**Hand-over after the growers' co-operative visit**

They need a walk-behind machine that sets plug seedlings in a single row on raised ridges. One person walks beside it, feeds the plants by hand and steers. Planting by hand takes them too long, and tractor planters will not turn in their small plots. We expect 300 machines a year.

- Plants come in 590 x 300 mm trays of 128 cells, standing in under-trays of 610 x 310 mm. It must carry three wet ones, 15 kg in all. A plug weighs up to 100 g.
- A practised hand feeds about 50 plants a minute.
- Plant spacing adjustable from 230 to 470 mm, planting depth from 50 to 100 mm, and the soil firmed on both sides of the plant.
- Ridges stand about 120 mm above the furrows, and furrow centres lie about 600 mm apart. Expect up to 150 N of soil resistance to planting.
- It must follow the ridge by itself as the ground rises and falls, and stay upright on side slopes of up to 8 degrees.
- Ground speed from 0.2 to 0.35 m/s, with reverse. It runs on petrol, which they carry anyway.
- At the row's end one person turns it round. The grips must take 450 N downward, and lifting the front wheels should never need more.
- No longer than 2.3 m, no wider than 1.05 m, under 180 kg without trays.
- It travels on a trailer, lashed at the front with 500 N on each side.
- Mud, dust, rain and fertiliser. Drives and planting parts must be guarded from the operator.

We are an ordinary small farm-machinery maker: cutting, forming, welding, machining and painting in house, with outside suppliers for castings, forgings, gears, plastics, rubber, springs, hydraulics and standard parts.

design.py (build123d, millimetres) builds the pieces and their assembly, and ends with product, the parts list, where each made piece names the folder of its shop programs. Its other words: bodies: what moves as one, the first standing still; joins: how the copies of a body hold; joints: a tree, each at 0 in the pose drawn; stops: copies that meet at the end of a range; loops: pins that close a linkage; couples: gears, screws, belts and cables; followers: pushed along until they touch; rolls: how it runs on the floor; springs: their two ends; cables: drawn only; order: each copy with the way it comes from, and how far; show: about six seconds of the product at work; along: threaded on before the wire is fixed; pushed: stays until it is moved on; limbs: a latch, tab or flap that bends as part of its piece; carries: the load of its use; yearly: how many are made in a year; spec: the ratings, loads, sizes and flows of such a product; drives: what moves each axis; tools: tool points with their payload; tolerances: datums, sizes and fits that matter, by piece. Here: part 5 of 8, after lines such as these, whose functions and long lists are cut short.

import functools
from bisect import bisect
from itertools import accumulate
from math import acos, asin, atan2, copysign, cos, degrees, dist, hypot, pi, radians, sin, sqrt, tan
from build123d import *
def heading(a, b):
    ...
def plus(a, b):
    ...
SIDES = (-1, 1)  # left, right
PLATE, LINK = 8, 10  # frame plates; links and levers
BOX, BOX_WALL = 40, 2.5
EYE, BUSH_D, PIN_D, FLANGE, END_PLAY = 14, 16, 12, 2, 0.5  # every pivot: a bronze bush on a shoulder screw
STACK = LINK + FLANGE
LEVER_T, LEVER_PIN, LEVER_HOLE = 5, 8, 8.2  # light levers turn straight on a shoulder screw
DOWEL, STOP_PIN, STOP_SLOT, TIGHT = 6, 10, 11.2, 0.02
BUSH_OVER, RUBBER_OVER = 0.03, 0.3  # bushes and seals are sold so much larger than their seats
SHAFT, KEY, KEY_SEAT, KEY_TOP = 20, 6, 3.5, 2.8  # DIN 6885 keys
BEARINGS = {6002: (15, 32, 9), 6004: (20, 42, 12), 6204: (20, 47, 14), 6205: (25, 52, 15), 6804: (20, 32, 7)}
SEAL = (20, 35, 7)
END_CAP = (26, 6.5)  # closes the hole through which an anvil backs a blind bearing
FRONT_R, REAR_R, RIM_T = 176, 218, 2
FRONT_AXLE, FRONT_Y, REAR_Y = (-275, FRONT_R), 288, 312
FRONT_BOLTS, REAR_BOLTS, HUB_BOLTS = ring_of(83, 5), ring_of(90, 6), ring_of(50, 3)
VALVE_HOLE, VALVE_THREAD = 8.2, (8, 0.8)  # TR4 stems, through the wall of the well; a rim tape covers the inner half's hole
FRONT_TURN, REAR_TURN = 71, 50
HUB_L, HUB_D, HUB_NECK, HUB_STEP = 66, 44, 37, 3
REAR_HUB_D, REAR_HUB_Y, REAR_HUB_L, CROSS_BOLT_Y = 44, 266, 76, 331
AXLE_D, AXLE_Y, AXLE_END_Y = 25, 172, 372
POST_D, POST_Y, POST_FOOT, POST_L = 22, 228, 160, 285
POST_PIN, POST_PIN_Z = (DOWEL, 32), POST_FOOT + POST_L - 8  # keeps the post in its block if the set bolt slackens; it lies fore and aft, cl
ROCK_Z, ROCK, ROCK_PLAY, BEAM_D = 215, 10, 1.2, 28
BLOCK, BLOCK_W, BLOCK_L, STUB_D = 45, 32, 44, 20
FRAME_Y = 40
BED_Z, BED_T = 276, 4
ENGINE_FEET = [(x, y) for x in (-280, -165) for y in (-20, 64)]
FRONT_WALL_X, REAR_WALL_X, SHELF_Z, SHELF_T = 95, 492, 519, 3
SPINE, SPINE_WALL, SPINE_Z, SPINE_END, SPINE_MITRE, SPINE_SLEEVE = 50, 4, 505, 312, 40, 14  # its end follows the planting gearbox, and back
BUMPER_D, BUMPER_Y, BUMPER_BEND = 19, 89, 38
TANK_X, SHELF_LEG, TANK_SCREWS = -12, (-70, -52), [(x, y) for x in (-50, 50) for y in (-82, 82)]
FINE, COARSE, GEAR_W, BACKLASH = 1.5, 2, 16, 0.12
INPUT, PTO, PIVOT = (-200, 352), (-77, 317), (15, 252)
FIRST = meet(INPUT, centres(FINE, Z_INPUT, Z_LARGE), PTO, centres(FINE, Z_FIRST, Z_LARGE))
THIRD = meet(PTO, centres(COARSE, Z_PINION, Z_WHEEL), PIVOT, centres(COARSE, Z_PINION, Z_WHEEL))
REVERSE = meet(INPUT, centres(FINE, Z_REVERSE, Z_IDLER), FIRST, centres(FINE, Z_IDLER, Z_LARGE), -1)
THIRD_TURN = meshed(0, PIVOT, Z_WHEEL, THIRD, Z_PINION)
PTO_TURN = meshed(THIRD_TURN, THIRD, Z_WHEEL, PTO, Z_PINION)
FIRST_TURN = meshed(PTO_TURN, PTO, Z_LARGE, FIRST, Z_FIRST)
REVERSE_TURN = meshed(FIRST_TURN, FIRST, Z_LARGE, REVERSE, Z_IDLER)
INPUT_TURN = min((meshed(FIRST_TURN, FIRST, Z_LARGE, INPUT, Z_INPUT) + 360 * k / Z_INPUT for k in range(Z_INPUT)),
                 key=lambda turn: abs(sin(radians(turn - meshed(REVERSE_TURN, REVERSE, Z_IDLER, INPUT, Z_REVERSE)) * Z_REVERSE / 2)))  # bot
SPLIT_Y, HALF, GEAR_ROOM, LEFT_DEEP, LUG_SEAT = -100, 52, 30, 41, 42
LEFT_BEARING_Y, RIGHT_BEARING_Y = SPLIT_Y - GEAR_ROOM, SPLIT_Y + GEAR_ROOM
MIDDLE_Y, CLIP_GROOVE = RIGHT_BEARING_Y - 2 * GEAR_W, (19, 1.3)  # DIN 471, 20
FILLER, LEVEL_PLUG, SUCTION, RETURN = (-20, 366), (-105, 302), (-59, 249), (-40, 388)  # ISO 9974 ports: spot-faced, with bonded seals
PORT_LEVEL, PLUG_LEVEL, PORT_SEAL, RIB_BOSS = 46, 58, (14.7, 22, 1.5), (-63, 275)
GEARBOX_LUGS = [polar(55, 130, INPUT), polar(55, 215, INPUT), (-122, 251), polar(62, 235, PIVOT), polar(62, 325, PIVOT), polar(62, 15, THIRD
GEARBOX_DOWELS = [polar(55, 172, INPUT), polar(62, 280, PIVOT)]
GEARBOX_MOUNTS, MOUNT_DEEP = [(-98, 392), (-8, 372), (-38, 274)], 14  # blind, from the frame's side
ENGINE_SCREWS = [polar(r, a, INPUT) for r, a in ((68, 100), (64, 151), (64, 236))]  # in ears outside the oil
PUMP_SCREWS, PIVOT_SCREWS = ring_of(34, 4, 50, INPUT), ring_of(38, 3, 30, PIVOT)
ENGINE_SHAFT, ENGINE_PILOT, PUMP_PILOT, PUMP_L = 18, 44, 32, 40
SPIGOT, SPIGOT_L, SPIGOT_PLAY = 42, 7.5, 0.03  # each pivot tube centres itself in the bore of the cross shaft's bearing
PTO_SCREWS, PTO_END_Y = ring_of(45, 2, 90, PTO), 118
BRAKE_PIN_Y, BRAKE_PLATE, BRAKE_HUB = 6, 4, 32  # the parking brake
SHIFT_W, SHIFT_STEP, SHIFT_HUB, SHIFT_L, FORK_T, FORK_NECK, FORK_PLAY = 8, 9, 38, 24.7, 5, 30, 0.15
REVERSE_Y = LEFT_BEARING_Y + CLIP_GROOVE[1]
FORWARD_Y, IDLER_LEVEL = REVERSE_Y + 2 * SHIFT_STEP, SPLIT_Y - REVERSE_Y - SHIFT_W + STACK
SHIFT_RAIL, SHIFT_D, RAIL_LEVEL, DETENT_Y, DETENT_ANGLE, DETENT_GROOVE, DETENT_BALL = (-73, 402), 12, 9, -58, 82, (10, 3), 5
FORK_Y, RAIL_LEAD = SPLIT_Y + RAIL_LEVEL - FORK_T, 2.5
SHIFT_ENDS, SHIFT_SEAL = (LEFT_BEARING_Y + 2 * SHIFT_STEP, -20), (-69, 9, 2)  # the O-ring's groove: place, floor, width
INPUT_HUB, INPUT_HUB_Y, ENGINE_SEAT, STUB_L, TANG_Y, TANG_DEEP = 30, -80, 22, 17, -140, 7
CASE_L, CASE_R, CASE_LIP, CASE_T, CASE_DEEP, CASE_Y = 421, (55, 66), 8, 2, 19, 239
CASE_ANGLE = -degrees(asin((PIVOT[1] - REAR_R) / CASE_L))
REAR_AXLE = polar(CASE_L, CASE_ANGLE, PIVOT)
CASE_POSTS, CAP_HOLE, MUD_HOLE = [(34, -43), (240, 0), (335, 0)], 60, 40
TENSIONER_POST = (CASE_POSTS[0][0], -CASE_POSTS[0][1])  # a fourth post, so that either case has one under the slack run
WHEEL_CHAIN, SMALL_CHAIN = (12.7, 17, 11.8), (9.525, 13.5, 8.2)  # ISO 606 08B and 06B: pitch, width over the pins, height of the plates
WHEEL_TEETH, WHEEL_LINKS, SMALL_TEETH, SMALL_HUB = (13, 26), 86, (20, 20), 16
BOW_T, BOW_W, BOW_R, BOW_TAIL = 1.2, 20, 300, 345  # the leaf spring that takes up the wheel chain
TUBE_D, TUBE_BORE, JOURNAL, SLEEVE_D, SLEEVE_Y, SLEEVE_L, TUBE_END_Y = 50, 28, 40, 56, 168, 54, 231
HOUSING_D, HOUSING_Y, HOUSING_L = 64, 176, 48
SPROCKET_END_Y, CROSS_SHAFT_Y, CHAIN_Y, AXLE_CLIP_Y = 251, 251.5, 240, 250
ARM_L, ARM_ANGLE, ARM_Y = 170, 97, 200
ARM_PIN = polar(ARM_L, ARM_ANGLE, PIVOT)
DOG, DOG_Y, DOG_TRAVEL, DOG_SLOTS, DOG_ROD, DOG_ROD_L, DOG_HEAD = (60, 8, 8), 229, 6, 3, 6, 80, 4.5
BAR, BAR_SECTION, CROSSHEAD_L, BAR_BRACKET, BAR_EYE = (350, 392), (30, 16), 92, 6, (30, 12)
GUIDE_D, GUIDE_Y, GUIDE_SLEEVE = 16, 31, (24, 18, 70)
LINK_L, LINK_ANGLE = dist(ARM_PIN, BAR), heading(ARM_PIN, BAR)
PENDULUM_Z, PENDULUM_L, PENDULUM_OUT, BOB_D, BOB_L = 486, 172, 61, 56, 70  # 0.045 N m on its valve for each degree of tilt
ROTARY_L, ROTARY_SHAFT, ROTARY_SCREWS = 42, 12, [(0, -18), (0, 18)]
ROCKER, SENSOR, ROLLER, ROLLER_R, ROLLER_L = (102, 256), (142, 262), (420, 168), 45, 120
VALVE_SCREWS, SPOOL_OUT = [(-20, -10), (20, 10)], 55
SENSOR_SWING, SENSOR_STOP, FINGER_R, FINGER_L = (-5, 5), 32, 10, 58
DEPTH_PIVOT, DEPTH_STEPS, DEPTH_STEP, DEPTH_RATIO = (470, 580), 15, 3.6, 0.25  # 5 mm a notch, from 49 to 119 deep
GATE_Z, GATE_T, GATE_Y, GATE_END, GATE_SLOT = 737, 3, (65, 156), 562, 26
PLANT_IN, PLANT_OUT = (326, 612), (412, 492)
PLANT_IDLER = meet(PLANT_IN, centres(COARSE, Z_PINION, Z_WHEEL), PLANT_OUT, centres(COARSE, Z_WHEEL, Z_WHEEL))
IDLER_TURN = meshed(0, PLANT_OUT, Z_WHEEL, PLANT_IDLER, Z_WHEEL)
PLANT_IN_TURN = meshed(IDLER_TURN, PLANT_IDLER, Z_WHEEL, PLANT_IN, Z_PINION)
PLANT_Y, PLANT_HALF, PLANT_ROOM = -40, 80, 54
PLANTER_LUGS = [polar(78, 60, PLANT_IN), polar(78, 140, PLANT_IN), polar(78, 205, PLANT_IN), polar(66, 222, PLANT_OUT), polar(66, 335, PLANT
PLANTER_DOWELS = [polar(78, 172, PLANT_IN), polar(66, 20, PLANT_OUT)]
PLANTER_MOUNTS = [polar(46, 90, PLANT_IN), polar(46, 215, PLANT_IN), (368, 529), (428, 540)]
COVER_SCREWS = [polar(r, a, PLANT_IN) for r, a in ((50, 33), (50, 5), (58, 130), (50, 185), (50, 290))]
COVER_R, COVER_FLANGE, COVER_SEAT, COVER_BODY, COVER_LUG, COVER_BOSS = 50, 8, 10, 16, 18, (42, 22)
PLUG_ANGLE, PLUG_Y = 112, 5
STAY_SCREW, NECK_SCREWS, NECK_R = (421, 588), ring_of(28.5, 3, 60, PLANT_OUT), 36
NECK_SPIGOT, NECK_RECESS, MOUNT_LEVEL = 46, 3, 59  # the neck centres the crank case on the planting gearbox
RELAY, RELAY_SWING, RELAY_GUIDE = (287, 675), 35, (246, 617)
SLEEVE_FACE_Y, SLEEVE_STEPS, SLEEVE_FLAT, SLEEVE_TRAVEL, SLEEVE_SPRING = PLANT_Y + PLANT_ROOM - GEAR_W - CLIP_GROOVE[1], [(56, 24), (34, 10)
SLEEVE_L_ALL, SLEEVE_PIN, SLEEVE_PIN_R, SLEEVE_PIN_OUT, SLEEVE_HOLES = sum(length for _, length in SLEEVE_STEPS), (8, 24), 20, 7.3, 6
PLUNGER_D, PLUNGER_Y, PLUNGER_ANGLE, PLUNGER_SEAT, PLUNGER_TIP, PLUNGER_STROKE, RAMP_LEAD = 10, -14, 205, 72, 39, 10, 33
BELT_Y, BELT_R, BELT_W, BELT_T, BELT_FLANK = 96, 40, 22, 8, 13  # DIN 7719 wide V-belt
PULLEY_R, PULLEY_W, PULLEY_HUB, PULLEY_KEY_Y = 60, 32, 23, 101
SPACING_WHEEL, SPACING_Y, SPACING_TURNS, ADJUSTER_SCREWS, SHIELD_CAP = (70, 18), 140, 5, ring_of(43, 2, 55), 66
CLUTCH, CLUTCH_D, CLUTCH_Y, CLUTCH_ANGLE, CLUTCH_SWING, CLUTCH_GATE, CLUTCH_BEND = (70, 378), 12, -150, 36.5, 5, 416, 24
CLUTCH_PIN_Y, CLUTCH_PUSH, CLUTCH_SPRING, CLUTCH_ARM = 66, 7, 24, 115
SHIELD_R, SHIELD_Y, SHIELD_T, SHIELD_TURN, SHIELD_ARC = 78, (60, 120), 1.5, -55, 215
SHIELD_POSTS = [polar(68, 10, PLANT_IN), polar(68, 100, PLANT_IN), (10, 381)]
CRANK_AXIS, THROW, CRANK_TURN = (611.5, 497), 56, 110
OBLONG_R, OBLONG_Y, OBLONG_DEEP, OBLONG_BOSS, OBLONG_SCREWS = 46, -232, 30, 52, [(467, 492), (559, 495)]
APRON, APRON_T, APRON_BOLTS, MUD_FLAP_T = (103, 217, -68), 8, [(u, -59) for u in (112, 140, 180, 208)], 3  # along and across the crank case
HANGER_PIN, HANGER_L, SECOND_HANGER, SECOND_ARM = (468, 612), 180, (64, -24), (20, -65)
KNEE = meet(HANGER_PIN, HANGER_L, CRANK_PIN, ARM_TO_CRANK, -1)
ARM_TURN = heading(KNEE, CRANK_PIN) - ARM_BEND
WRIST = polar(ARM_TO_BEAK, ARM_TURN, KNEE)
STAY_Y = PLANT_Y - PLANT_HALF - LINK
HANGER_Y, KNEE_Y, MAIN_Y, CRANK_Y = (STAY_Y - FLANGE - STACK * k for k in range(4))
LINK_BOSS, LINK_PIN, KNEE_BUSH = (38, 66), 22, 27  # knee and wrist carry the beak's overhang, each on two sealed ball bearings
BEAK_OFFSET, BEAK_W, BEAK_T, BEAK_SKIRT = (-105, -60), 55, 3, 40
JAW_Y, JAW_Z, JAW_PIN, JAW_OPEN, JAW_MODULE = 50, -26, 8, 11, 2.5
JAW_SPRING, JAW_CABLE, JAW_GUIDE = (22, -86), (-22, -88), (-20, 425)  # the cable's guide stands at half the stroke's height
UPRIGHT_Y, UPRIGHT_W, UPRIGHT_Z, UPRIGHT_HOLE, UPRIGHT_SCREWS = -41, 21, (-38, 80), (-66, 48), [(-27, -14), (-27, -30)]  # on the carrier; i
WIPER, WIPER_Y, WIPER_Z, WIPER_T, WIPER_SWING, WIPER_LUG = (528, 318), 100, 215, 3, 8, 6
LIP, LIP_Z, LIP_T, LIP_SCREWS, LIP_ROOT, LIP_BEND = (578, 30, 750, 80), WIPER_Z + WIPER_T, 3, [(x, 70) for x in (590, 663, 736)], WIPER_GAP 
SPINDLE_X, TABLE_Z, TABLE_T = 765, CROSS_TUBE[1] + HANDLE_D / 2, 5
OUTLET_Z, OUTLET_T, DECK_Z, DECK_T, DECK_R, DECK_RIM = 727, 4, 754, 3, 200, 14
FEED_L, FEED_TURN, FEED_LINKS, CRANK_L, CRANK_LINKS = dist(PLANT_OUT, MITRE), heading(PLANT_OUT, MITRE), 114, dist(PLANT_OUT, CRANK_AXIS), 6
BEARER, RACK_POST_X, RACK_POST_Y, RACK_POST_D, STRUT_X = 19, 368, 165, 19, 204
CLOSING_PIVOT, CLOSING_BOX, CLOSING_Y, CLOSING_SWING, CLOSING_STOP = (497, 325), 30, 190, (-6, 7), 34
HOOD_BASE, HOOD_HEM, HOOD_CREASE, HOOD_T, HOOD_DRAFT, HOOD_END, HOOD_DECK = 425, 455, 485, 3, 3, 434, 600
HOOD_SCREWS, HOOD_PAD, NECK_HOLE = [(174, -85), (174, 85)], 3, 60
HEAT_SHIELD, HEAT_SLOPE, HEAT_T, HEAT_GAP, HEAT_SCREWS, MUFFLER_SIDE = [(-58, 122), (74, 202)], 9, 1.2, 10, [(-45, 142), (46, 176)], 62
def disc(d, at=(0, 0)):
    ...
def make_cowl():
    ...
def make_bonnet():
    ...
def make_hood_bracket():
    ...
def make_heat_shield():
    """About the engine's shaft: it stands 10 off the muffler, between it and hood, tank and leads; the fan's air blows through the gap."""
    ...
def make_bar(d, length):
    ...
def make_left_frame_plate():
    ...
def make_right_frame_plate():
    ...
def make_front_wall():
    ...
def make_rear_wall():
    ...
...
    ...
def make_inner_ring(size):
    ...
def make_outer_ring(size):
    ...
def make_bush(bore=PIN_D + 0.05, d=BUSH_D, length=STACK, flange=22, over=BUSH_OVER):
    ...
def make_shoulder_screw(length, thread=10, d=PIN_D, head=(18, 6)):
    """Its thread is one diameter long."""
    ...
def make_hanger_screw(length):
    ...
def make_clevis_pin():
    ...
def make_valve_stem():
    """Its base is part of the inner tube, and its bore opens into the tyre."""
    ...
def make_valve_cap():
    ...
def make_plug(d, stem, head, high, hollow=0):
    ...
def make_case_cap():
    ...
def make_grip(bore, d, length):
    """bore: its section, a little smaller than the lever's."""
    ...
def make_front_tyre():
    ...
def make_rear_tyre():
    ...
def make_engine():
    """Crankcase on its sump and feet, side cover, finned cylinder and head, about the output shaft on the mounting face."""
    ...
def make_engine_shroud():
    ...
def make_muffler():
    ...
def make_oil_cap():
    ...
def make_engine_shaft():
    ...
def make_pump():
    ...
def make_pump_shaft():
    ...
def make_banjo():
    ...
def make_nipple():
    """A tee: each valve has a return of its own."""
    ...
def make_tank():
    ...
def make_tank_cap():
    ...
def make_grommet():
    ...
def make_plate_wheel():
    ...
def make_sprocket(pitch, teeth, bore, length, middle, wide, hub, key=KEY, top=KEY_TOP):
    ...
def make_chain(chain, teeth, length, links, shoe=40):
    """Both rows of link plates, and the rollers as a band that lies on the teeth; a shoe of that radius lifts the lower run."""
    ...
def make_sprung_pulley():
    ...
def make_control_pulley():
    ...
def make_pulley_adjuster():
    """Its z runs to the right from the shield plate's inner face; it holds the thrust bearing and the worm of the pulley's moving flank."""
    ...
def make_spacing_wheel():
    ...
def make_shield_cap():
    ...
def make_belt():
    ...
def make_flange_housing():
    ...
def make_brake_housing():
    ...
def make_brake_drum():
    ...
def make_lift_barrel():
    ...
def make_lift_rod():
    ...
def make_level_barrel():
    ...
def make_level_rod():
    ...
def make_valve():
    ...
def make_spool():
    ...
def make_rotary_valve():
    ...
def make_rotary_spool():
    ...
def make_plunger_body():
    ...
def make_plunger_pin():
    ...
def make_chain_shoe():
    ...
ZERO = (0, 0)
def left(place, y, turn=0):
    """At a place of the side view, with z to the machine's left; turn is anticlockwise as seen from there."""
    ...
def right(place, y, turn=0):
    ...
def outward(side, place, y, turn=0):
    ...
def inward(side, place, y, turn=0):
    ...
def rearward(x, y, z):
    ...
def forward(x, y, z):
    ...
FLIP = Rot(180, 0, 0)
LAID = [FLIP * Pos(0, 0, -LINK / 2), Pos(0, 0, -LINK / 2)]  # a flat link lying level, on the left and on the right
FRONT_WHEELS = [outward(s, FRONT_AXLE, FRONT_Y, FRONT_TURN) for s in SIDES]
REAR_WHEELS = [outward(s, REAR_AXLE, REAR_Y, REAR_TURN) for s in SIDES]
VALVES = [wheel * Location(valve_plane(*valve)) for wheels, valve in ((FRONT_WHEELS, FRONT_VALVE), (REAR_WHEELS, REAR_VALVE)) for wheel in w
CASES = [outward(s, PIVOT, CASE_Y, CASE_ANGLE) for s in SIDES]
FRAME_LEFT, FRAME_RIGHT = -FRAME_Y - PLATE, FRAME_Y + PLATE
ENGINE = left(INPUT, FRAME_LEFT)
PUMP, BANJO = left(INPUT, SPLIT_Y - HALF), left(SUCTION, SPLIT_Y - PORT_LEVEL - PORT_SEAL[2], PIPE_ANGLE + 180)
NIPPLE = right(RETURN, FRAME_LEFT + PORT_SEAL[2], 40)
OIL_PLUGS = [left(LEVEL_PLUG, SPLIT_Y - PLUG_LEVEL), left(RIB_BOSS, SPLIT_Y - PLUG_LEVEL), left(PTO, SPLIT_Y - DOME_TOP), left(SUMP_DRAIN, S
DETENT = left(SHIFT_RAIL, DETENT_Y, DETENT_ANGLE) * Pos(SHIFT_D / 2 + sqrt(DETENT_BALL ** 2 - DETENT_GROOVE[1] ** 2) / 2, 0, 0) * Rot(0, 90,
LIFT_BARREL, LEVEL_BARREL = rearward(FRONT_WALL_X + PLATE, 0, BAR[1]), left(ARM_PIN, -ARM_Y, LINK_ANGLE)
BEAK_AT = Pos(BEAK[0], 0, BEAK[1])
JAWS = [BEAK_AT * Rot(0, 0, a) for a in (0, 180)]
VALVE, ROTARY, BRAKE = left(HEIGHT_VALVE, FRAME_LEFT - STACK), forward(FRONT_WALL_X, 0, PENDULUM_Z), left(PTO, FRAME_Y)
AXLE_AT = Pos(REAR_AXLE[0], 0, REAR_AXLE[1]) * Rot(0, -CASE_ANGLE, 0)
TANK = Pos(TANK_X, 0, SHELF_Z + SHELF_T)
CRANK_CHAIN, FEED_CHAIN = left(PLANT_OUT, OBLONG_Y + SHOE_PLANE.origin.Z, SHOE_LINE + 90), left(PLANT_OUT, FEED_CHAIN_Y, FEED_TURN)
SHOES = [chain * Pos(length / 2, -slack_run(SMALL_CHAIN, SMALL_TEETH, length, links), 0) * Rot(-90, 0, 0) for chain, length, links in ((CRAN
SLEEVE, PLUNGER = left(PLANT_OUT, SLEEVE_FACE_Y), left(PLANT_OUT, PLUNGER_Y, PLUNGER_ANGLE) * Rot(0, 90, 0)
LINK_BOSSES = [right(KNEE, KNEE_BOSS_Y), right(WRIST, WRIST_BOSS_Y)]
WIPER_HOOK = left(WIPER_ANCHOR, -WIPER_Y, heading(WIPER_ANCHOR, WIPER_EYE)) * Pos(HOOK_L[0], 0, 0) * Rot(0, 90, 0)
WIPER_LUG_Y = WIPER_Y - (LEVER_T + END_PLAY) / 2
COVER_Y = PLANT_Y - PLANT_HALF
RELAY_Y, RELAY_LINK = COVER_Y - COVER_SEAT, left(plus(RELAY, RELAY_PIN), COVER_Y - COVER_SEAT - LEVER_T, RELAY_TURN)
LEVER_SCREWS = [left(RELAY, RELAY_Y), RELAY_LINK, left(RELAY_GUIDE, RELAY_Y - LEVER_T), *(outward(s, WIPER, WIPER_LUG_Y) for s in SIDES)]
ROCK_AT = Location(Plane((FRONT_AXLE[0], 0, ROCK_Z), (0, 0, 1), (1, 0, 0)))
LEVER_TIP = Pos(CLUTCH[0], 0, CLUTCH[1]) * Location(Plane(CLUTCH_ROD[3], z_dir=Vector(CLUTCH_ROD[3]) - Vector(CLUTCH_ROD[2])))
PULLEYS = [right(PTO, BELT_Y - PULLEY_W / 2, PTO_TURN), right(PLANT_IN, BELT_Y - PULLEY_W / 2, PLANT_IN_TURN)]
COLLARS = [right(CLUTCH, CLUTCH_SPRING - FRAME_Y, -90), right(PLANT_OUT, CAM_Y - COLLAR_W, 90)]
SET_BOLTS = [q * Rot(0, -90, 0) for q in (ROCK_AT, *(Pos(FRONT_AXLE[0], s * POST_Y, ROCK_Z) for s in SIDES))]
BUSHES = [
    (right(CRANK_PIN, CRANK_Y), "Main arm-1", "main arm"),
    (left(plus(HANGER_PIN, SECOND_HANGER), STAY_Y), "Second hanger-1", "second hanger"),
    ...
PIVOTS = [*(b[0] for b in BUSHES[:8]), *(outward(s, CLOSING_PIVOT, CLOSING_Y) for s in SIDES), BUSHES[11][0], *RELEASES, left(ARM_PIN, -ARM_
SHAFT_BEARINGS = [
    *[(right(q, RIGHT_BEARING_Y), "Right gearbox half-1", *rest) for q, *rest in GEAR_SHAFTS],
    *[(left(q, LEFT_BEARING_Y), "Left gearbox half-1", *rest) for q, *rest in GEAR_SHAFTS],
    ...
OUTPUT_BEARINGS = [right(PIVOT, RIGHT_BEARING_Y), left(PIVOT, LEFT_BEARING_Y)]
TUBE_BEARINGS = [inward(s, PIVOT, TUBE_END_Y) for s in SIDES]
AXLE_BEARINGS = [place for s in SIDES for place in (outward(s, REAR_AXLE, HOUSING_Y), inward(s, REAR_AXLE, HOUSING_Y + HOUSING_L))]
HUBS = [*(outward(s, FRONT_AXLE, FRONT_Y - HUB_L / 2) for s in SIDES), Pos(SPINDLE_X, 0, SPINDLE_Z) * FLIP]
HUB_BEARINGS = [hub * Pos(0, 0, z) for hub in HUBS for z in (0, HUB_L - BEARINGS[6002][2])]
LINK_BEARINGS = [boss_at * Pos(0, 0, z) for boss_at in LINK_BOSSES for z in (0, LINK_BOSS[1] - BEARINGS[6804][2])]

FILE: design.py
SEALS = [right(PTO, FRAME_LEFT - SEAL[2]), right(PIVOT, FRAME_LEFT - SPIGOT_L), left(PIVOT, SPLIT_Y - HALF + SPIGOT_L), left(PLANT_IN, FRAME_Y), left(PLANT_OUT, FRAME_Y),
         right(PLANT_OUT, PLANT_Y - PLANT_HALF + NECK_RECESS)]
SHORT_KEYS = [left(PLANT_IN, PLANT_GEAR_Y, PLANT_IN_TURN), left(PLANT_IDLER, PLANT_GEAR_Y, IDLER_TURN), Pos(SPINDLE_X, 0, DECK_Z + DECK_T - DECK_HUB_L / 2),
              left(INPUT, FORWARD_Y - SHIFT_STEP + STUB_L / 2, INPUT_TURN) * Pos((ENGINE_SHAFT - SHAFT) / 2, 0, 0)]
SHAFT_ENDS = [*(outward(s, PIVOT, CROSS_SHAFT_Y) for s in SIDES), left(PLANT_OUT, OBLONG_END_Y), right(PLANT_OUT, FEED_END_Y), left(CRANK_AXIS, OBLONG_END_Y), Pos(SPINDLE_X, 0, DECK_Z + DECK_T)]


def copies(part, places):
    return [place * part for place in places]


if __name__ == "__main__":
    gear_at = lambda place, y, turn: left(place, y + GEAR_W / 2, turn)
    assembly = Compound(children=[
        left(ZERO, -FRAME_Y) * make_left_frame_plate(),  # Left frame plate-1
        left(ZERO, FRAME_RIGHT) * make_right_frame_plate(),  # Right frame plate-1
        rearward(FRONT_WALL_X, 0, 0) * make_front_wall(),  # Front wall-1
        rearward(REAR_WALL_X, 0, 0) * make_rear_wall(),  # Rear wall-1
        left(ZERO, FRAME_RIGHT) * make_planter_plate(),  # Planter plate-1
        rearward(FRONT_WALL_X + PLATE, FRAME_Y - SPINE / 2, SPINE_Z) * make_spine(),  # Spine-1
        left((STRUT_X, SPINE_Z), FRAME_Y) * make_spine_sleeve(),  # Spine sleeve-1
        Pos(0, 0, BED_Z) * make_engine_bed(),  # Engine bed-1
        make_bumper(),  # Bumper-1
        *copies(make_bumper_tab(), [outward(s, (-416, 301), BUMPER_Y + BUMPER_D / 2, 45) for s in SIDES]),  # Bumper tab
        *copies(make_axle_hanger(), [rearward(FRONT_AXLE[0] - PLATE / 2 + s * (BLOCK_L + PLATE + ROCK_PLAY) / 2, 0, ROCK_Z) for s in SIDES]),  # Axle hanger
        Pos(0, 0, SHELF_Z) * make_tank_shelf(),  # Tank shelf-1
        Pos(HOOD_SCREWS[0][0], 0, 0) * make_hood_bracket(),  # Hood bracket-1
        right(PIVOT, FRAME_LEFT) * make_right_pivot_tube(),  # Right pivot tube-1
        left(CLOSING_PIVOT, CLOSING_Y - LINK) * make_closing_cross_tube(),  # Closing cross tube-1
        *copies(make_stop_plate(), [outward(s, CLOSING_PIVOT, CLOSING_Y - LINK) for s in SIDES]),  # Stop plate
        *copies(make_wiper_lug(), [left(ZERO, WIPER_LUG - WIPER_LUG_Y), left(ZERO, WIPER_LUG_Y)]),  # Wiper lug
        left(ZERO, 2 - WIPER_Y) * make_spring_lug(),  # Spring lug-1

        ENGINE * make_engine(),  # Engine-1
        ENGINE * make_engine_shroud(),  # Engine shroud-1
        ENGINE * make_muffler(),  # Muffler-1
        ENGINE * make_oil_cap(),  # Oil cap-1
        ENGINE * make_heat_shield(),  # Heat shield-1
        *copies(make_bolt(5, 10), [ENGINE * Pos(*q, MUFFLER_SIDE + HEAT_GAP + HEAT_T) for q in HEAT_SCREWS]),  # Heat shield bolt
        left(INPUT, FRAME_LEFT, INPUT_TURN) * make_engine_shaft(),  # Engine shaft-1
        *copies(make_bolt(8, 16), [Pos(*q, BED_Z) * FLIP for q in ENGINE_FEET]),  # Engine bolt
        TANK * make_tank(),  # Tank-1
        Pos(TANK_X, 0, 636) * make_tank_cap(),  # Tank cap-1
        Pos(TANK_X, 0, 633) * make_grommet(),  # Tank grommet-1
        *copies(make_bolt(6, 16), [TANK * Pos(*q, 3) for q in TANK_SCREWS]),  # Tank bolt
        *copies(make_nut(6, True), [TANK * Pos(*q, -SHELF_T) * FLIP for q in TANK_SCREWS]),  # Tank nut
        make_cowl(),  # Cowl-1
        make_bonnet(),  # Bonnet-1
        *copies(make_ring(6.6, 20, HOOD_PAD), [Pos(*q, HOOD_DECK - HOOD_T - HOOD_PAD) for q in HOOD_SCREWS]),  # Hood pad
        *copies(make_ring(6.4, 18, 1.6), [Pos(*q, HOOD_DECK) for q in HOOD_SCREWS]),  # Hood washer
        *copies(make_button_screw(6, 16), [Pos(*q, HOOD_DECK + 1.6) for q in HOOD_SCREWS]),  # Hood screw
        *copies(make_nut(6), [Pos(*q, HOOD_DECK - HOOD_T - HOOD_PAD - 3) * FLIP for q in HOOD_SCREWS]),  # Weld nut

        left(ZERO, SPLIT_Y) * make_left_gearbox_half(),  # Left gearbox half-1
        right(ZERO, SPLIT_Y) * make_right_gearbox_half(),  # Right gearbox half-1
        *copies(make_bolt(8, 20), [right(q, -FRAME_Y) for q in GEARBOX_MOUNTS] + [right(q, FRAME_RIGHT) for q in PLANTER_MOUNTS]),  # Mounting screw
        *copies(make_cap_screw(8, 65), [left(q, SPLIT_Y) for q in ENGINE_SCREWS]),  # Engine face screw
        *copies(make_cap_screw(6, 55), [left(q, SPLIT_Y - LUG_SEAT) for q in GEARBOX_LUGS]),  # Gearbox screw
        *copies(make_dowel(DOWEL, 20), [left(q, SPLIT_Y + 10) for q in GEARBOX_DOWELS] + [left(q, PLANT_Y + 10) for q in PLANTER_DOWELS]),  # Case dowel
        left(FILLER, SPLIT_Y - PORT_LEVEL) * make_plug(20, 10, 30, 8),  # Filler plug-1
        *copies(make_ring(8.7, 14, 1), OIL_PLUGS),  # Bonded seal
        OIL_PLUGS[0] * Pos(0, 0, 1) * make_bolt(8, 12),  # Level plug-1
        *copies(make_bolt(8, 12), [OIL_PLUGS[k] * Pos(0, 0, 1) for k in (1, 3)]),  # Drain plug
        OIL_PLUGS[2] * Pos(0, 0, 1) * make_bolt(8, 10),  # Shaft plug-1
        *copies(make_ring(*PORT_SEAL), [port * Pos(0, 0, -PORT_SEAL[2]) for port in (BANJO, NIPPLE)]),  # Port seal
        BANJO * make_banjo(),  # Suction banjo-1
        NIPPLE * make_nipple(),  # Return nipple-1
        left(INPUT, INPUT_HUB_Y, INPUT_TURN) * make_input_pinion(),  # Input pinion-1
        left(INPUT, FORWARD_Y - SHIFT_STEP, INPUT_TURN) * make_reverse_pinion(),  # Reverse pinion-1
        right(REVERSE, SPLIT_Y - IDLER_LEVEL + FLANGE, REVERSE_TURN) * make_reverse_idler(),  # Reverse idler-1
        left(INPUT, INPUT_HUB_Y - ENGINE_SEAT / 2, INPUT_TURN) * make_key(18, ENGINE_SHAFT),  # Engine key-1
        left(FIRST, RIGHT_BEARING_Y, FIRST_TURN) * make_first_shaft(),  # First shaft-1
        right(FIRST, FORWARD_Y, FIRST_TURN) * make_sliding_gear(),  # Sliding gear-1
        *copies(make_key(FEATHER[1]), [left(FIRST, FEATHER[0], FIRST_TURN), left(PLANT_OUT, PLANT_OUT_KEYS[0][0])]),  # Feather key
        *copies(make_circlip(CLIP_GROOVE[0], 28.4, 1.2), [left(FIRST, REVERSE_Y), right(PLANT_OUT, SLEEVE_FACE_Y)]),  # Shaft circlip
        right(FIRST, FORK_Y, heading(FIRST, SHIFT_RAIL)) * make_shift_fork(),  # Shift fork-1
        right(SHIFT_RAIL, 0) * make_shift_rail(),  # Shift rail-1
        right(SHIFT_RAIL, SHIFT_SEAL[0]) * make_o_ring(SHIFT_SEAL[1], 1.8),  # Rail seal-1
        DETENT * make_detent(),  # Detent-1
        DETENT * make_ball(DETENT_BALL),  # Detent ball-1
        left(PTO, 0, PTO_TURN) * make_pto_shaft(),  # PTO shaft-1
        right(THIRD, LEFT_BEARING_Y, THIRD_TURN) * make_third_shaft(),  # Third shaft-1
        left(PIVOT, 0) * make_cross_shaft(),  # Cross shaft-1
        left(PTO, RIGHT_BEARING_Y, PTO_TURN) * make_large_gear(),  # Large gear-1
        *copies(make_pinion(), [right(PTO, MIDDLE_Y, PTO_TURN), gear_at(PLANT_IN, PLANT_GEAR_Y, PLANT_IN_TURN)]),  # Pinion
        left(THIRD, MIDDLE_Y + GEAR_W, THIRD_TURN) * make_third_gear(),  # Third gear-1
        gear_at(PLANT_IDLER, PLANT_GEAR_Y, IDLER_TURN) * make_gear(),  # Gear-1
        right(PIVOT, LEFT_BEARING_Y) * make_output_gear(),  # Output gear-1
        left(THIRD, RIGHT_BEARING_Y - 0.05) * make_short_spacer(),  # Short spacer-1
        right(PTO, LEFT_BEARING_Y + 0.05) * make_pto_spacer(),  # PTO spacer-1
        *copies(make_key(14), SHORT_KEYS),  # Short key
        left(PTO, PTO_KEYS[0][0], PTO_TURN) * make_square_key(2 * GEAR_W),  # Long key-1
        left(THIRD, THIRD_KEY[0], THIRD_TURN) * make_key(THIRD_KEY[1]),  # Third key-1
        left(PIVOT, CROSS_KEYS[0][0]) * make_key(CROSS_KEYS[0][1]),  # Output key-1

        *copies(make_square_key(SPROCKET_END_Y - TUBE_END_Y), [left(PIVOT, y) for y, _ in CROSS_KEYS[1:]]),  # Sprocket key
        *copies(make_square_key(SMALL_HUB), [left(PLANT_OUT, PLANT_OUT_KEYS[1][0]), left(CRANK_AXIS, PLANT_OUT_KEYS[1][0], CRANK_TURN)]),  # Crank key
        *copies(make_key(32), [left(PTO, PULLEY_KEY_Y, PTO_TURN), left(PLANT_IN, PULLEY_KEY_Y, PLANT_IN_TURN)]),  # Pulley key
        left(PLANT_OUT, PLANT_OUT_KEYS[2][0]) * make_key(PLANT_OUT_KEYS[2][1]),  # Cam key-1
        *copies(make_outer_ring(6004), [b[0] for b in SHAFT_BEARINGS]),  # Shaft bearing outer
        *copies(make_inner_ring(6004), [b[0] for b in SHAFT_BEARINGS]),  # Shaft bearing inner
        *copies(make_outer_ring(6204), OUTPUT_BEARINGS),  # Output bearing outer
        *copies(make_inner_ring(6204), OUTPUT_BEARINGS),  # Output bearing inner
        *copies(make_ring(SEAL[0], SEAL[1] + RUBBER_OVER, SEAL[2]), SEALS),  # Shaft seal
        *copies(make_bar(END_CAP[0] + RUBBER_OVER, END_CAP[1]), [left(q, face - 0.5) for q, face in ((FIRST, SPLIT_Y + HALF), (THIRD, SPLIT_Y + HALF), (PLANT_IDLER, PLANT_Y + PLANT_HALF))]),  # End cap
        PUMP * make_pump(),  # Pump-1
        left(INPUT, SPLIT_Y - HALF, INPUT_TURN) * make_pump_shaft(),  # Pump shaft-1
        *copies(make_cap_screw(6, 25), [left(q, SPLIT_Y - HALF - 14) for q in PUMP_SCREWS]),  # Pump screw
        left(PIVOT, SPLIT_Y - HALF) * make_left_pivot_tube(),  # Left pivot tube-1
        left(PIVOT, SPLIT_Y - HALF) * make_pivot_flange(),  # Pivot flange-1
        *copies(make_bolt(8, 20), [left(q, SPLIT_Y - HALF - PLATE) for q in PIVOT_SCREWS]),  # Pivot flange bolt
        *copies(make_outer_ring(6804), TUBE_BEARINGS),  # Tube bearing outer
        *copies(make_inner_ring(6804), TUBE_BEARINGS),  # Tube bearing inner

        *copies(make_inner_shell(), [case * FLIP for case in CASES]),  # Inner shell
        *copies(make_case_rib(), [case * FLIP for case in CASES]),  # Case rib
        *copies(make_outer_shell(), CASES),  # Outer shell
        *copies(make_case_post(), [case * Pos(*q, CASE_T - CASE_DEEP) for case in CASES for q in (*CASE_POSTS, TENSIONER_POST)]),  # Case post
        *copies(make_button_screw(5, 12), [case * Pos(*q, CASE_DEEP) for case in CASES for q in CASE_POSTS]),  # Case screw
        *copies(make_case_sleeve(), [outward(s, PIVOT, SLEEVE_Y) for s in SIDES]),  # Case sleeve
        *copies(make_case_arm(), [outward(s, PIVOT, ARM_Y - LINK, ARM_ANGLE) for s in SIDES]),  # Case arm
        *copies(make_axle_housing(), [outward(s, REAR_AXLE, HOUSING_Y) for s in SIDES]),  # Axle housing
        *copies(make_bush(JOURNAL + 0.04, JOURNAL + 4, 22, 54), [q for s in SIDES for q in (outward(s, PIVOT, SLEEVE_Y - FLANGE), inward(s, PIVOT, SLEEVE_Y + SLEEVE_L + FLANGE))]),  # Case bush
        *copies(make_circlip(37.5, 49, 1.75), [outward(s, PIVOT, SLEEVE_Y + SLEEVE_L + FLANGE + 0.35) for s in SIDES]),  # Case circlip
        *copies(make_case_cap(), [case * Pos(0, 0, CASE_DEEP) for case in CASES]),  # Case cap
        *copies(make_bush(AXLE_D, MUD_HOLE, 7, 48, 5 * RUBBER_OVER), [case * Pos(CASE_L, 0, CASE_DEEP + FLANGE) * FLIP for case in CASES]),  # Mud seal
        *copies(make_sprocket(WHEEL_CHAIN[0], WHEEL_TEETH[0], SHAFT, SPROCKET_END_Y - TUBE_END_Y, CHAIN_Y - TUBE_END_Y, 7.2, 34), [outward(s, PIVOT, TUBE_END_Y) for s in SIDES]),  # Drive sprocket
        *copies(make_plate_wheel(), [outward(s, REAR_AXLE, CHAIN_Y, REAR_TURN) for s in SIDES]),  # Wheel sprocket
        *copies(make_sprocket_hub(), [outward(s, REAR_AXLE, HOUSING_Y + HOUSING_L, REAR_TURN) for s in SIDES]),  # Sprocket hub
        *copies(make_chain(WHEEL_CHAIN, WHEEL_TEETH, CASE_L, WHEEL_LINKS, BOW_R), [left(PIVOT, s * CHAIN_Y, CASE_ANGLE) for s in SIDES]),  # Wheel chain
        *copies(make_chain_bow(), [left(PIVOT, s * CASE_Y, CASE_ANGLE) for s in SIDES]),  # Chain bow
        *copies(make_ring(8.4, 30, 2), SHAFT_ENDS),  # End washer
        *copies(make_bolt(8, 16), [end * Pos(0, 0, 2) for end in SHAFT_ENDS] + [boss_at * Pos(0, 0, LINK_BOSS[1] + 2) for boss_at in LINK_BOSSES]),  # End bolt
        *copies(make_rear_axle(), [outward(s, REAR_AXLE, AXLE_Y, REAR_TURN) for s in SIDES]),  # Rear axle
        *copies(make_draw_key(), [outward(s, REAR_AXLE, DOG_Y, REAR_TURN) for s in SIDES]),  # Draw key
        *copies(make_shoulder_screw(DOG_ROD_L, 5, DOG_ROD, (10, DOG_HEAD)), [inward(s, REAR_AXLE, DOG_Y) for s in SIDES]),  # Dog screw
        *copies(make_dog_spring(), [inward(s, REAR_AXLE, AXLE_Y) for s in SIDES]),  # Dog spring
        *copies(make_thrust_washer(), [inward(s, REAR_AXLE, AXLE_CLIP_Y) for s in SIDES]),  # Thrust washer
        *copies(make_release_bracket(), [AXLE_AT * Pos(0, 0, -LINK - FLANGE) * side for side in LAID]),  # Release bracket
        *copies(make_release_lever(), [AXLE_AT * side for side in LAID]),  # Release lever
        *copies(make_circlip(23.9, 32, 1.2), [outward(s, REAR_AXLE, y) for s in SIDES for y in (HOUSING_Y - 1.3, AXLE_CLIP_Y + 0.05)]),  # Axle circlip
        *copies(make_outer_ring(6205), AXLE_BEARINGS),  # Axle bearing outer
        *copies(make_inner_ring(6205), AXLE_BEARINGS),  # Axle bearing inner
        *copies(make_rear_hub(), [wheel * Pos(0, 0, REAR_HUB_Y - REAR_Y) for wheel in REAR_WHEELS]),  # Rear hub
        *copies(make_hub_flange(), [wheel * Pos(0, 0, -RIM_T - LINK) for wheel in REAR_WHEELS]),  # Hub flange
        *copies(make_hub_pilot(), [wheel * Pos(0, 0, -RIM_T) for wheel in REAR_WHEELS]),  # Hub pilot
        *copies(make_rear_rim(), [q for wheel in REAR_WHEELS for q in (wheel, wheel * FLIP)]),  # Rear rim
        *copies(make_rear_tyre(), [left(REAR_AXLE, s * REAR_Y, REAR_TURN) for s in SIDES]),  # Rear tyre
        *copies(make_ring(10.2, 18.1, 2.2), [wheel * Pos(*q, RIM_T) for wheel in REAR_WHEELS for q in HUB_BOLTS]),  # Spring washer
        *copies(make_bolt(10, 16), [wheel * Pos(*q, RIM_T + 2.2) for wheel in REAR_WHEELS for q in HUB_BOLTS]),  # Hub bolt
        *copies(make_bolt(8, 55), [wheel * Pos(0, -REAR_HUB_D / 2, CROSS_BOLT_Y - REAR_Y) * Rot(90, 0, 0) for wheel in REAR_WHEELS]),  # Cross bolt
        *copies(make_nut(8, True), [wheel * Pos(0, REAR_HUB_D / 2, CROSS_BOLT_Y - REAR_Y) * Rot(-90, 0, 0) for wheel in REAR_WHEELS]),  # Cross nut
        *copies(make_bolt(8, 16), [wheel * Pos(*q, -RIM_T) * FLIP for wheel in REAR_WHEELS for q in REAR_BOLTS]),  # Rear rim bolt
        *copies(make_nut(8, True), [wheel * Pos(*q, RIM_T) for wheel in REAR_WHEELS for q in REAR_BOLTS]),  # Rear rim nut

        *copies(make_axle_block(), [ROCK_AT, *(Pos(FRONT_AXLE[0], s * POST_Y, ROCK_Z) for s in SIDES)]),  # Axle block
        *copies(make_axle_beam(), [outward(s, (FRONT_AXLE[0], ROCK_Z), BLOCK_W / 2) for s in SIDES]),  # Axle beam
        ROCK_AT * Pos(0, 0, -BLOCK_L / 2 - PLATE - 2.5) * make_rock_pin(),  # Rock pin-1
        *copies(make_bolt(10, 20), [q * Pos(0, 0, POST_D / 2 + 20) for q in SET_BOLTS]),  # Set bolt
        *copies(make_nut(10, thin=True), [q * Pos(0, 0, BLOCK / 2) for q in SET_BOLTS]),  # Jam nut
        *copies(make_front_post(), [Pos(FRONT_AXLE[0], s * POST_Y, POST_FOOT) for s in SIDES]),  # Front post
        *copies(make_dowel(*POST_PIN), [rearward(FRONT_AXLE[0] - POST_PIN[1] / 2, s * POST_Y, POST_PIN_Z) for s in SIDES]),  # Post pin
        *copies(make_stub_axle(), [outward(s, FRONT_AXLE, POST_Y - POST_D / 2) for s in SIDES]),  # Stub axle
        *copies(make_hub(), HUBS[:2]),  # Hub
        HUBS[2] * make_spindle_housing(),  # Spindle housing-1
        *copies(make_outer_ring(6002), HUB_BEARINGS),  # Hub bearing outer
        *copies(make_inner_ring(6002), HUB_BEARINGS),  # Hub bearing inner
        *copies(make_hub_spacer(), [hub * Pos(0, 0, BEARINGS[6002][2]) for hub in HUBS]),  # Hub spacer
        *copies(make_ring(*WASHERS[12]), [hub * Pos(0, 0, HUB_L) for hub in HUBS]),  # Hub washer
        *copies(make_nut(12, True), [hub * Pos(0, 0, HUB_L + 2.5) for hub in HUBS] + [rearward(BAR[0] + BOX / 2, 0, BAR[1])]),  # Lock nut
        *copies(make_front_rim(), [q for wheel in FRONT_WHEELS for q in (wheel, wheel * FLIP)]),  # Front rim
        *copies(make_front_tyre(), FRONT_WHEELS),  # Front tyre
        *copies(make_bolt(8, 16), [wheel * Pos(*q, -RIM_T) * FLIP for wheel in FRONT_WHEELS for q in FRONT_BOLTS]),  # Front rim bolt
        *copies(make_square_washer(), [wheel * Rot(0, 0, heading(ZERO, q)) * Pos(hypot(*q), 0, RIM_T) for wheel in FRONT_WHEELS for q in FRONT_BOLTS]),  # Square washer
        *copies(make_nut(8, True), [wheel * Pos(*q, RIM_T + 2) for wheel in FRONT_WHEELS for q in FRONT_BOLTS]),  # Front rim nut
        *copies(make_valve_stem(), VALVES),  # Tyre valve
        *copies(make_ring(VALVE_THREAD[0], 11, 4), [valve * Pos(0, 0, RIM_T / 2 + 0.15) for valve in VALVES]),  # Valve nut
        *copies(make_valve_cap(), [valve * Pos(0, 0, 14) for valve in VALVES]),  # Valve cap

        LIFT_BARREL * make_lift_barrel(),  # Lift barrel-1
        LIFT_BARREL * make_lift_rod(),  # Lift rod-1
        forward(FRONT_WALL_X, 0, BAR[1]) * make_bolt(12, 20),  # Lift bolt-1
        left(BAR, CROSSHEAD_L / 2) * make_crosshead(),  # Crosshead-1
        *copies(make_bar_bracket(), [left(BAR, -CROSSHEAD_L / 2), left(BAR, CROSSHEAD_L / 2 + BAR_BRACKET)]),  # Bar bracket
        *copies(make_balance_bar(), [outward(s, BAR, CROSSHEAD_L / 2 + BAR_BRACKET) for s in SIDES]),  # Balance bar
        *copies(make_bar_eye(), [outward(s, BAR, ARM_Y - BAR_EYE[1]) for s in SIDES]),  # Bar eye
        rearward(BAR[0] - BOX / 2, 0, BAR[1]) * make_bar_sleeve(),  # Bar sleeve-1
        left(DEPTH_PIVOT, GATE_Y[1] - GATE_T) * make_end_plate(),  # End plate-1
        *copies(make_guide_sleeve(), [rearward(BAR[0] - GUIDE_SLEEVE[2] / 2, s * GUIDE_Y, BAR[1]) for s in SIDES]),  # Guide sleeve
        *copies(make_ring(GUIDE_D + 0.08, GUIDE_SLEEVE[1] + BUSH_OVER, 20), [rearward(BAR[0] - 10 + e * (GUIDE_SLEEVE[2] / 2 - 10), s * GUIDE_Y, BAR[1]) for s in SIDES for e in SIDES]),  # Guide bush
        *copies(make_guide_rod(), [rearward(FRONT_WALL_X + PLATE, s * GUIDE_Y, BAR[1]) for s in SIDES]),  # Guide rod
        *copies(make_cap_screw(8, 20), [forward(FRONT_WALL_X, s * GUIDE_Y, BAR[1]) for s in SIDES]),  # Guide screw
        LEVEL_BARREL * make_level_barrel(),  # Level barrel-1
        left(BAR, -ARM_Y, LINK_ANGLE) * make_level_rod(),  # Level rod-1
        right(ARM_PIN, ARM_Y + FLANGE, LINK_ANGLE) * make_lift_link(),  # Lift link-1
        ROTARY * make_rotary_valve(),  # Rotary valve-1
        ROTARY * make_rotary_spool(),  # Rotary spool-1
        *copies(make_cap_screw(6, 50), [ROTARY * Pos(*q, ROTARY_L) for q in ROTARY_SCREWS]),  # Rotary valve screw
        ROTARY * Pos(0, 0, PENDULUM_OUT) * make_pendulum(),  # Pendulum-1
        ROTARY * Pos(0, -PENDULUM_L, PENDULUM_OUT - 20) * make_bob(),  # Bob-1
        ROTARY * Pos(ROTARY_SHAFT / 2 - 1 + 10, 0, PENDULUM_OUT + LINK / 2) * Rot(0, 90, 0) * make_set_screw(6, 10),  # Pendulum screw-1
        VALVE * make_valve(),  # Valve-1
        VALVE * make_spool(),  # Spool-1
        *copies(make_cap_screw(6, 40), [VALVE * Pos(*q, 30) for q in VALVE_SCREWS]),  # Valve screw
        left(ROCKER, FRAME_LEFT - FLANGE) * make_depth_rocker(),  # Depth rocker-1
        left(SENSOR, FRAME_LEFT - STACK - FLANGE) * make_sensor_arm(),  # Sensor arm-1
        right(ROLLER, FRAME_LEFT - STACK - FLANGE + 0.3) * make_sensor_roller(),  # Sensor roller-1
        right(ROLLER, FRAME_LEFT - STACK - FLANGE) * make_shoulder_screw(ROLLER_L),  # Roller screw-1
        *copies(make_dowel(STOP_PIN, 20), [left(plus(SENSOR, (0, SENSOR_STOP)), FRAME_LEFT - 3), *(outward(s, plus(CLOSING_PIVOT, (CLOSING_STOP, 0)), CLOSING_Y - 9) for s in SIDES)]),  # Stop pin
        *copies(make_bush(), [place for place, _, _ in BUSHES]),  # Link bush
        *copies(make_shoulder_screw(STACK + END_PLAY), PIVOTS),  # Pivot screw
        *copies(make_shoulder_screw(STACK + END_PLAY, 8), [BUSHES[10][0], BUSHES[13][0]]),  # Plate pivot screw

        left(ZERO, PLANT_Y) * make_left_planter_half(),  # Left planter half-1
        right(ZERO, PLANT_Y) * make_right_planter_half(),  # Right planter half-1
        *copies(make_cap_screw(6, 35), [left(q, PLANT_Y - 20) for q in PLANTER_LUGS]),  # Planter screw
        left(PLANT_IN, PLUG_Y, PLUG_ANGLE) * Pos(70.9, 0, 0) * Rot(0, 90, 0) * make_plug(12 + RUBBER_OVER, 9, 28, 9),  # Breather plug-1
        left(PLANT_IN, 0, PLANT_IN_TURN) * make_planter_input_shaft(),  # Planter input shaft-1
        left(PLANT_IDLER, 0, IDLER_TURN) * make_planter_idler_shaft(),  # Planter idler shaft-1
        left(PLANT_OUT, 0) * make_planter_output_shaft(),  # Planter output shaft-1
        *copies(make_long_spacer(), [right(q, PLANT_Y - PLANT_ROOM + 0.05) for q in (PLANT_IN, PLANT_IDLER)]),  # Long spacer
        gear_at(PLANT_OUT, PLANT_GEAR_Y, 0) * make_clutch_gear(),  # Clutch gear-1
        SLEEVE * make_clutch_sleeve(),  # Clutch sleeve-1
        SLEEVE * Rot(0, 0, RAMP_TURN) * rearward(SLEEVE_FLAT, 0, 0) * make_clutch_ramp(),  # Clutch ramp-1
        *copies(make_dowel(*SLEEVE_PIN), [SLEEVE * Pos(*q, -SLEEVE_PIN_OUT) for q in SLEEVE_PINS]),  # Sleeve pin
        SLEEVE * Pos(0, 0, SLEEVE_L_ALL) * make_sleeve_spring(),  # Sleeve spring-1
        SLEEVE * Pos(0, 0, SLEEVE_L_ALL + SLEEVE_TRAVEL) * make_clutch_spacer(),  # Clutch spacer-1
        PLUNGER * Pos(0, 0, PLUNGER_SEAT) * make_plunger_body(),  # Plunger body-1
        PLUNGER * Pos(0, 0, PLUNGER_TIP) * make_plunger_pin(),  # Plunger pin-1
        left(ZERO, COVER_Y) * make_planter_cover(),  # Planter cover-1
        *copies(make_bolt(6, 30), [left(q, COVER_Y - COVER_LUG) for q in COVER_SCREWS[2:]]),  # Cover bolt
        left(RELAY, RELAY_Y) * make_bell_crank(),  # Bell crank-1
        RELAY_LINK * make_relay_link(),  # Relay link-1
        *copies(make_shoulder_screw(LEVER_T + END_PLAY, 6, LEVER_PIN, (13, 3.5)), LEVER_SCREWS),  # Lever screw
        *copies(make_bolt(6, 25), [left(q, STAY_Y - 3) for q in COVER_SCREWS[:2]]),  # Gate bolt
        left(CLUTCH, STAY_Y, CLUTCH_ANGLE) * make_clutch_gate(),  # Clutch gate-1
        Pos(CLUTCH[0], 0, CLUTCH[1]) * make_clutch_lever(),  # Clutch lever-1
        LEVER_TIP * make_grip(disc(0.96 * CLUTCH_D), 20, 70),  # Clutch grip-1
        COLLARS[0] * make_collar(CLUTCH_D, 26),  # Lever collar-1
        *copies(make_set_screw(6, 8), [collar * Pos(d / 2 + 8, 0, COLLAR_W / 2) * Rot(0, 90, 0) for collar, d in zip(COLLARS, (CLUTCH_D, SHAFT))]),  # Collar screw
        right(CLUTCH, FRAME_RIGHT + CLUTCH_PUSH) * make_clutch_hub(),  # Clutch hub-1
        right(CLUTCH, -FRAME_Y) * make_clutch_spring(),  # Clutch spring-1
        Pos(CLUTCH[0], CLUTCH_PIN_Y, CLUTCH[1] - 12) * make_dowel(4, 24),  # Clutch pin-1
        right(CLUTCH, FRAME_RIGHT + CLUTCH_PUSH, -90) * make_clutch_arm(),  # Clutch arm-1
        right(PTO, FRAME_RIGHT) * make_flange_housing(),  # PTO bearing housing-1
        right(PTO, FRAME_RIGHT + 2) * make_ring(SHAFT, 30, 29),  # PTO bearing ring-1
        *copies(make_bolt(10, 35), [right(q, FRAME_RIGHT + 12) for q in PTO_SCREWS]),  # PTO bearing bolt
        *copies(make_nut(10, True), [left(q, FRAME_Y - BRAKE_PLATE) for q in PTO_SCREWS]),  # PTO bearing nut
        BRAKE * make_brake_housing(),  # Brake housing-1
        BRAKE * Rot(0, 0, PTO_TURN) * make_brake_drum(),  # Brake drum-1
        left(PTO, BRAKE_PIN_Y, PTO_TURN) * Rot(90, 0, 0) * Pos(0, 0, -BRAKE_HUB / 2) * make_dowel(DOWEL, BRAKE_HUB),  # Brake pin-1
        PULLEYS[0] * make_sprung_pulley(),  # Sprung pulley-1
        PULLEYS[1] * make_control_pulley(),  # Control pulley-1
        right(PLANT_IN, SHIELD_Y[1]) * make_pulley_adjuster(),  # Pulley adjuster-1
        right(PLANT_IN, SPACING_Y) * make_spacing_wheel(),  # Spacing wheel-1
        *copies(make_set_screw(6, 10), [pulley * Pos(SHAFT / 2 - KEY_SEAT + KEY + 10, 0, PULLEY_W / 2) * Rot(0, 90, 0) for pulley in PULLEYS]),  # Pulley screw
        left(ZERO, BELT_Y) * make_belt(),  # Belt-1
        left(PLANT_IN, SHIELD_Y[1], SHIELD_TURN) * make_shield_band(),  # Shield band-1
        left(ZERO, SHIELD_Y[1]) * make_belt_band(),  # Belt band-1
        left(ZERO, SHIELD_Y[1] + SHIELD_T) * make_shield_plate(),  # Shield plate-1
        *copies(make_shield_post(), [right(q, FRAME_RIGHT) for q in SHIELD_POSTS]),  # Shield post
        *copies(make_bolt(6, 80), [right(q, SHIELD_Y[1] + SHIELD_T) for q in SHIELD_POSTS]),  # Shield bolt
        *copies(make_button_screw(5, 8), [right(plus(q, PLANT_IN), SHIELD_Y[1] + SHIELD_T) for q in ADJUSTER_SCREWS]),  # Adjuster screw
        right(PTO, SHIELD_Y[1] + SHIELD_T) * make_shield_cap(),  # Shield cap-1

        left(ZERO, STAY_Y + LINK) * make_hanger_stay(),  # Hanger stay-1
        left(STAY_SCREW, STAY_Y) * make_bolt(8, 20),  # Stay bolt-1
        left(PLANT_OUT, STAY_Y) * make_neck(),  # Neck-1
        right(ZERO, OBLONG_Y) * make_crank_case(),  # Crank case-1
        *copies(make_cap_screw(6, 90), [left(q, OBLONG_Y + 35) for q in NECK_SCREWS]),  # Neck screw
        left(ZERO, OBLONG_Y) * make_crank_case_lid(),  # Crank case lid-1
        *copies(make_bolt(6, 16), [left(q, OBLONG_Y - 3) for q in OBLONG_SCREWS]),  # Lid bolt
        left(PLANT_OUT, OBLONG_Y, SHOE_LINE + 90) * make_mud_flap(),  # Mud flap-1
        *copies(make_ring(*WASHERS[6]), [left(q, OBLONG_Y - MUD_FLAP_T) for q in FLAP_BOLTS]),  # Flap washer
        *copies(make_bolt(6, 12), [left(q, OBLONG_Y - MUD_FLAP_T - WASHERS[6][2]) for q in FLAP_BOLTS]),  # Flap bolt
        *copies(make_sprocket(SMALL_CHAIN[0], SMALL_TEETH[0], SHAFT, SMALL_HUB, 11, 5.3, 38), [left(PLANT_OUT, OBLONG_END_Y + SMALL_HUB), left(CRANK_AXIS, OBLONG_END_Y + SMALL_HUB, CRANK_TURN), right(PLANT_OUT, FEED_END_Y - SMALL_HUB)]),  # Planting sprocket

        CRANK_CHAIN * make_chain(SMALL_CHAIN, SMALL_TEETH, CRANK_L, CRANK_LINKS),  # Crank chain-1
        *copies(make_chain_shoe(), SHOES),  # Chain shoe
        left(CRANK_AXIS, CRANK_Y, CRANK_TURN) * make_crank_shaft(),  # Crank shaft-1
        left(CRANK_AXIS, CRANK_Y, CRANK_TURN) * make_crank(),  # Crank-1
        left(HANGER_PIN, HANGER_Y, heading(HANGER_PIN, KNEE)) * make_first_hanger(),  # First hanger-1
        left(HANGER_PIN, HANGER_Y) * make_hanger_sleeve(),  # Hanger sleeve-1
        left(HANGER_PIN, STAY_Y) * make_hanger_screw(STAY_Y - OBLONG_Y - 2),  # Hanger screw-1
        left(plus(HANGER_PIN, SECOND_HANGER), HANGER_Y, heading(HANGER_PIN, KNEE)) * make_second_hanger(),  # Second hanger-1
        left(KNEE, KNEE_Y) * make_knee(),  # Knee-1
        right(KNEE, MAIN_Y) * make_bush(LINK_PIN + 0.07, KNEE_BUSH, STACK, 32),  # Knee bush-1
        right(KNEE, MAIN_Y - LINK) * make_knee_pin(),  # Knee pin-1
        right(WRIST, MAIN_Y - LINK) * make_wrist_pin(),  # Wrist pin-1
        *copies(make_link_boss(), LINK_BOSSES),  # Link boss
        *copies(make_outer_ring(6804), LINK_BEARINGS),  # Link bearing outer
        *copies(make_inner_ring(6804), LINK_BEARINGS),  # Link bearing inner
        *copies(make_link_spacer(), [boss_at * Pos(0, 0, BEARINGS[6804][2]) for boss_at in LINK_BOSSES]),  # Link spacer
        *copies(make_ring(8.4, 24, 2), [boss_at * Pos(0, 0, LINK_BOSS[1]) for boss_at in LINK_BOSSES]),  # Pin washer
        left(KNEE, MAIN_Y, ARM_TURN) * make_main_arm(),  # Main arm-1
        left(plus(KNEE, SECOND_ARM), MAIN_Y, ARM_TURN) * make_parallel_arm(),  # Parallel arm-1
        left(WRIST, KNEE_Y) * make_carrier_plate(),  # Carrier plate-1
        BEAK_AT * make_beak_carrier(),  # Beak carrier-1
        *copies(make_jaw_yoke(), [jaw * Pos(0, -JAW_Y, JAW_Z) for jaw in JAWS]),  # Jaw yoke
        JAWS[0] * Pos(0, 0, COLLAR_Z) * make_left_jaw_collar(),  # Left jaw collar-1
        JAWS[1] * Pos(0, 0, COLLAR_Z) * make_right_jaw_collar(),  # Right jaw collar-1
        *copies(make_jaw(), JAWS),  # Jaw
        *copies(make_clevis_pin(), [BEAK_AT * rearward(-BEAK_W, s * JAW_Y, JAW_Z) for s in SIDES]),  # Jaw pin
        *copies(make_circlip(6, 12, 0.7), [BEAK_AT * rearward(BEAK_W + 0.32, s * JAW_Y, JAW_Z) for s in SIDES]),  # Jaw clip
        BEAK_AT * Pos(*JAW_SPRING, COLLAR_Z) * make_jaw_spring(),  # Jaw spring-1
        *copies(make_cap_screw(6, 6), [BEAK_AT * Pos(*JAW_SPRING, -BEAK_T) * FLIP, BEAK_AT * Pos(*JAW_SPRING, COLLAR_Z)]),  # Spring seat screw
        *copies(make_nut(6, thin=True), [BEAK_AT * Pos(*JAW_SPRING, 0), BEAK_AT * Pos(*JAW_SPRING, COLLAR_Z - BEAK_T) * FLIP]),  # Spring seat nut
        BEAK_AT * make_funnel(),  # Funnel-1
        BEAK_AT * make_cable_upright(),  # Cable upright-1
        *copies(make_button_screw(5, 6), [BEAK_AT * forward(-BEAK_W - BEAK_T, *q) for q in UPRIGHT_SCREWS]),  # Upright screw
        make_wiper(),  # Wiper-1
        make_wiper_rubber(),  # Wiper rubber-1
        *copies(make_ring(5.3, 15, 1.2), [Pos(x, s * y, LIP_Z + LIP_T) for s in SIDES for x, y in LIP_SCREWS]),  # Lip washer
        *copies(make_button_screw(5, 8), [Pos(x, s * y, LIP_Z + LIP_T + 1.2) for s in SIDES for x, y in LIP_SCREWS]),  # Lip screw
        WIPER_HOOK * make_wiper_spring(),  # Wiper spring-1
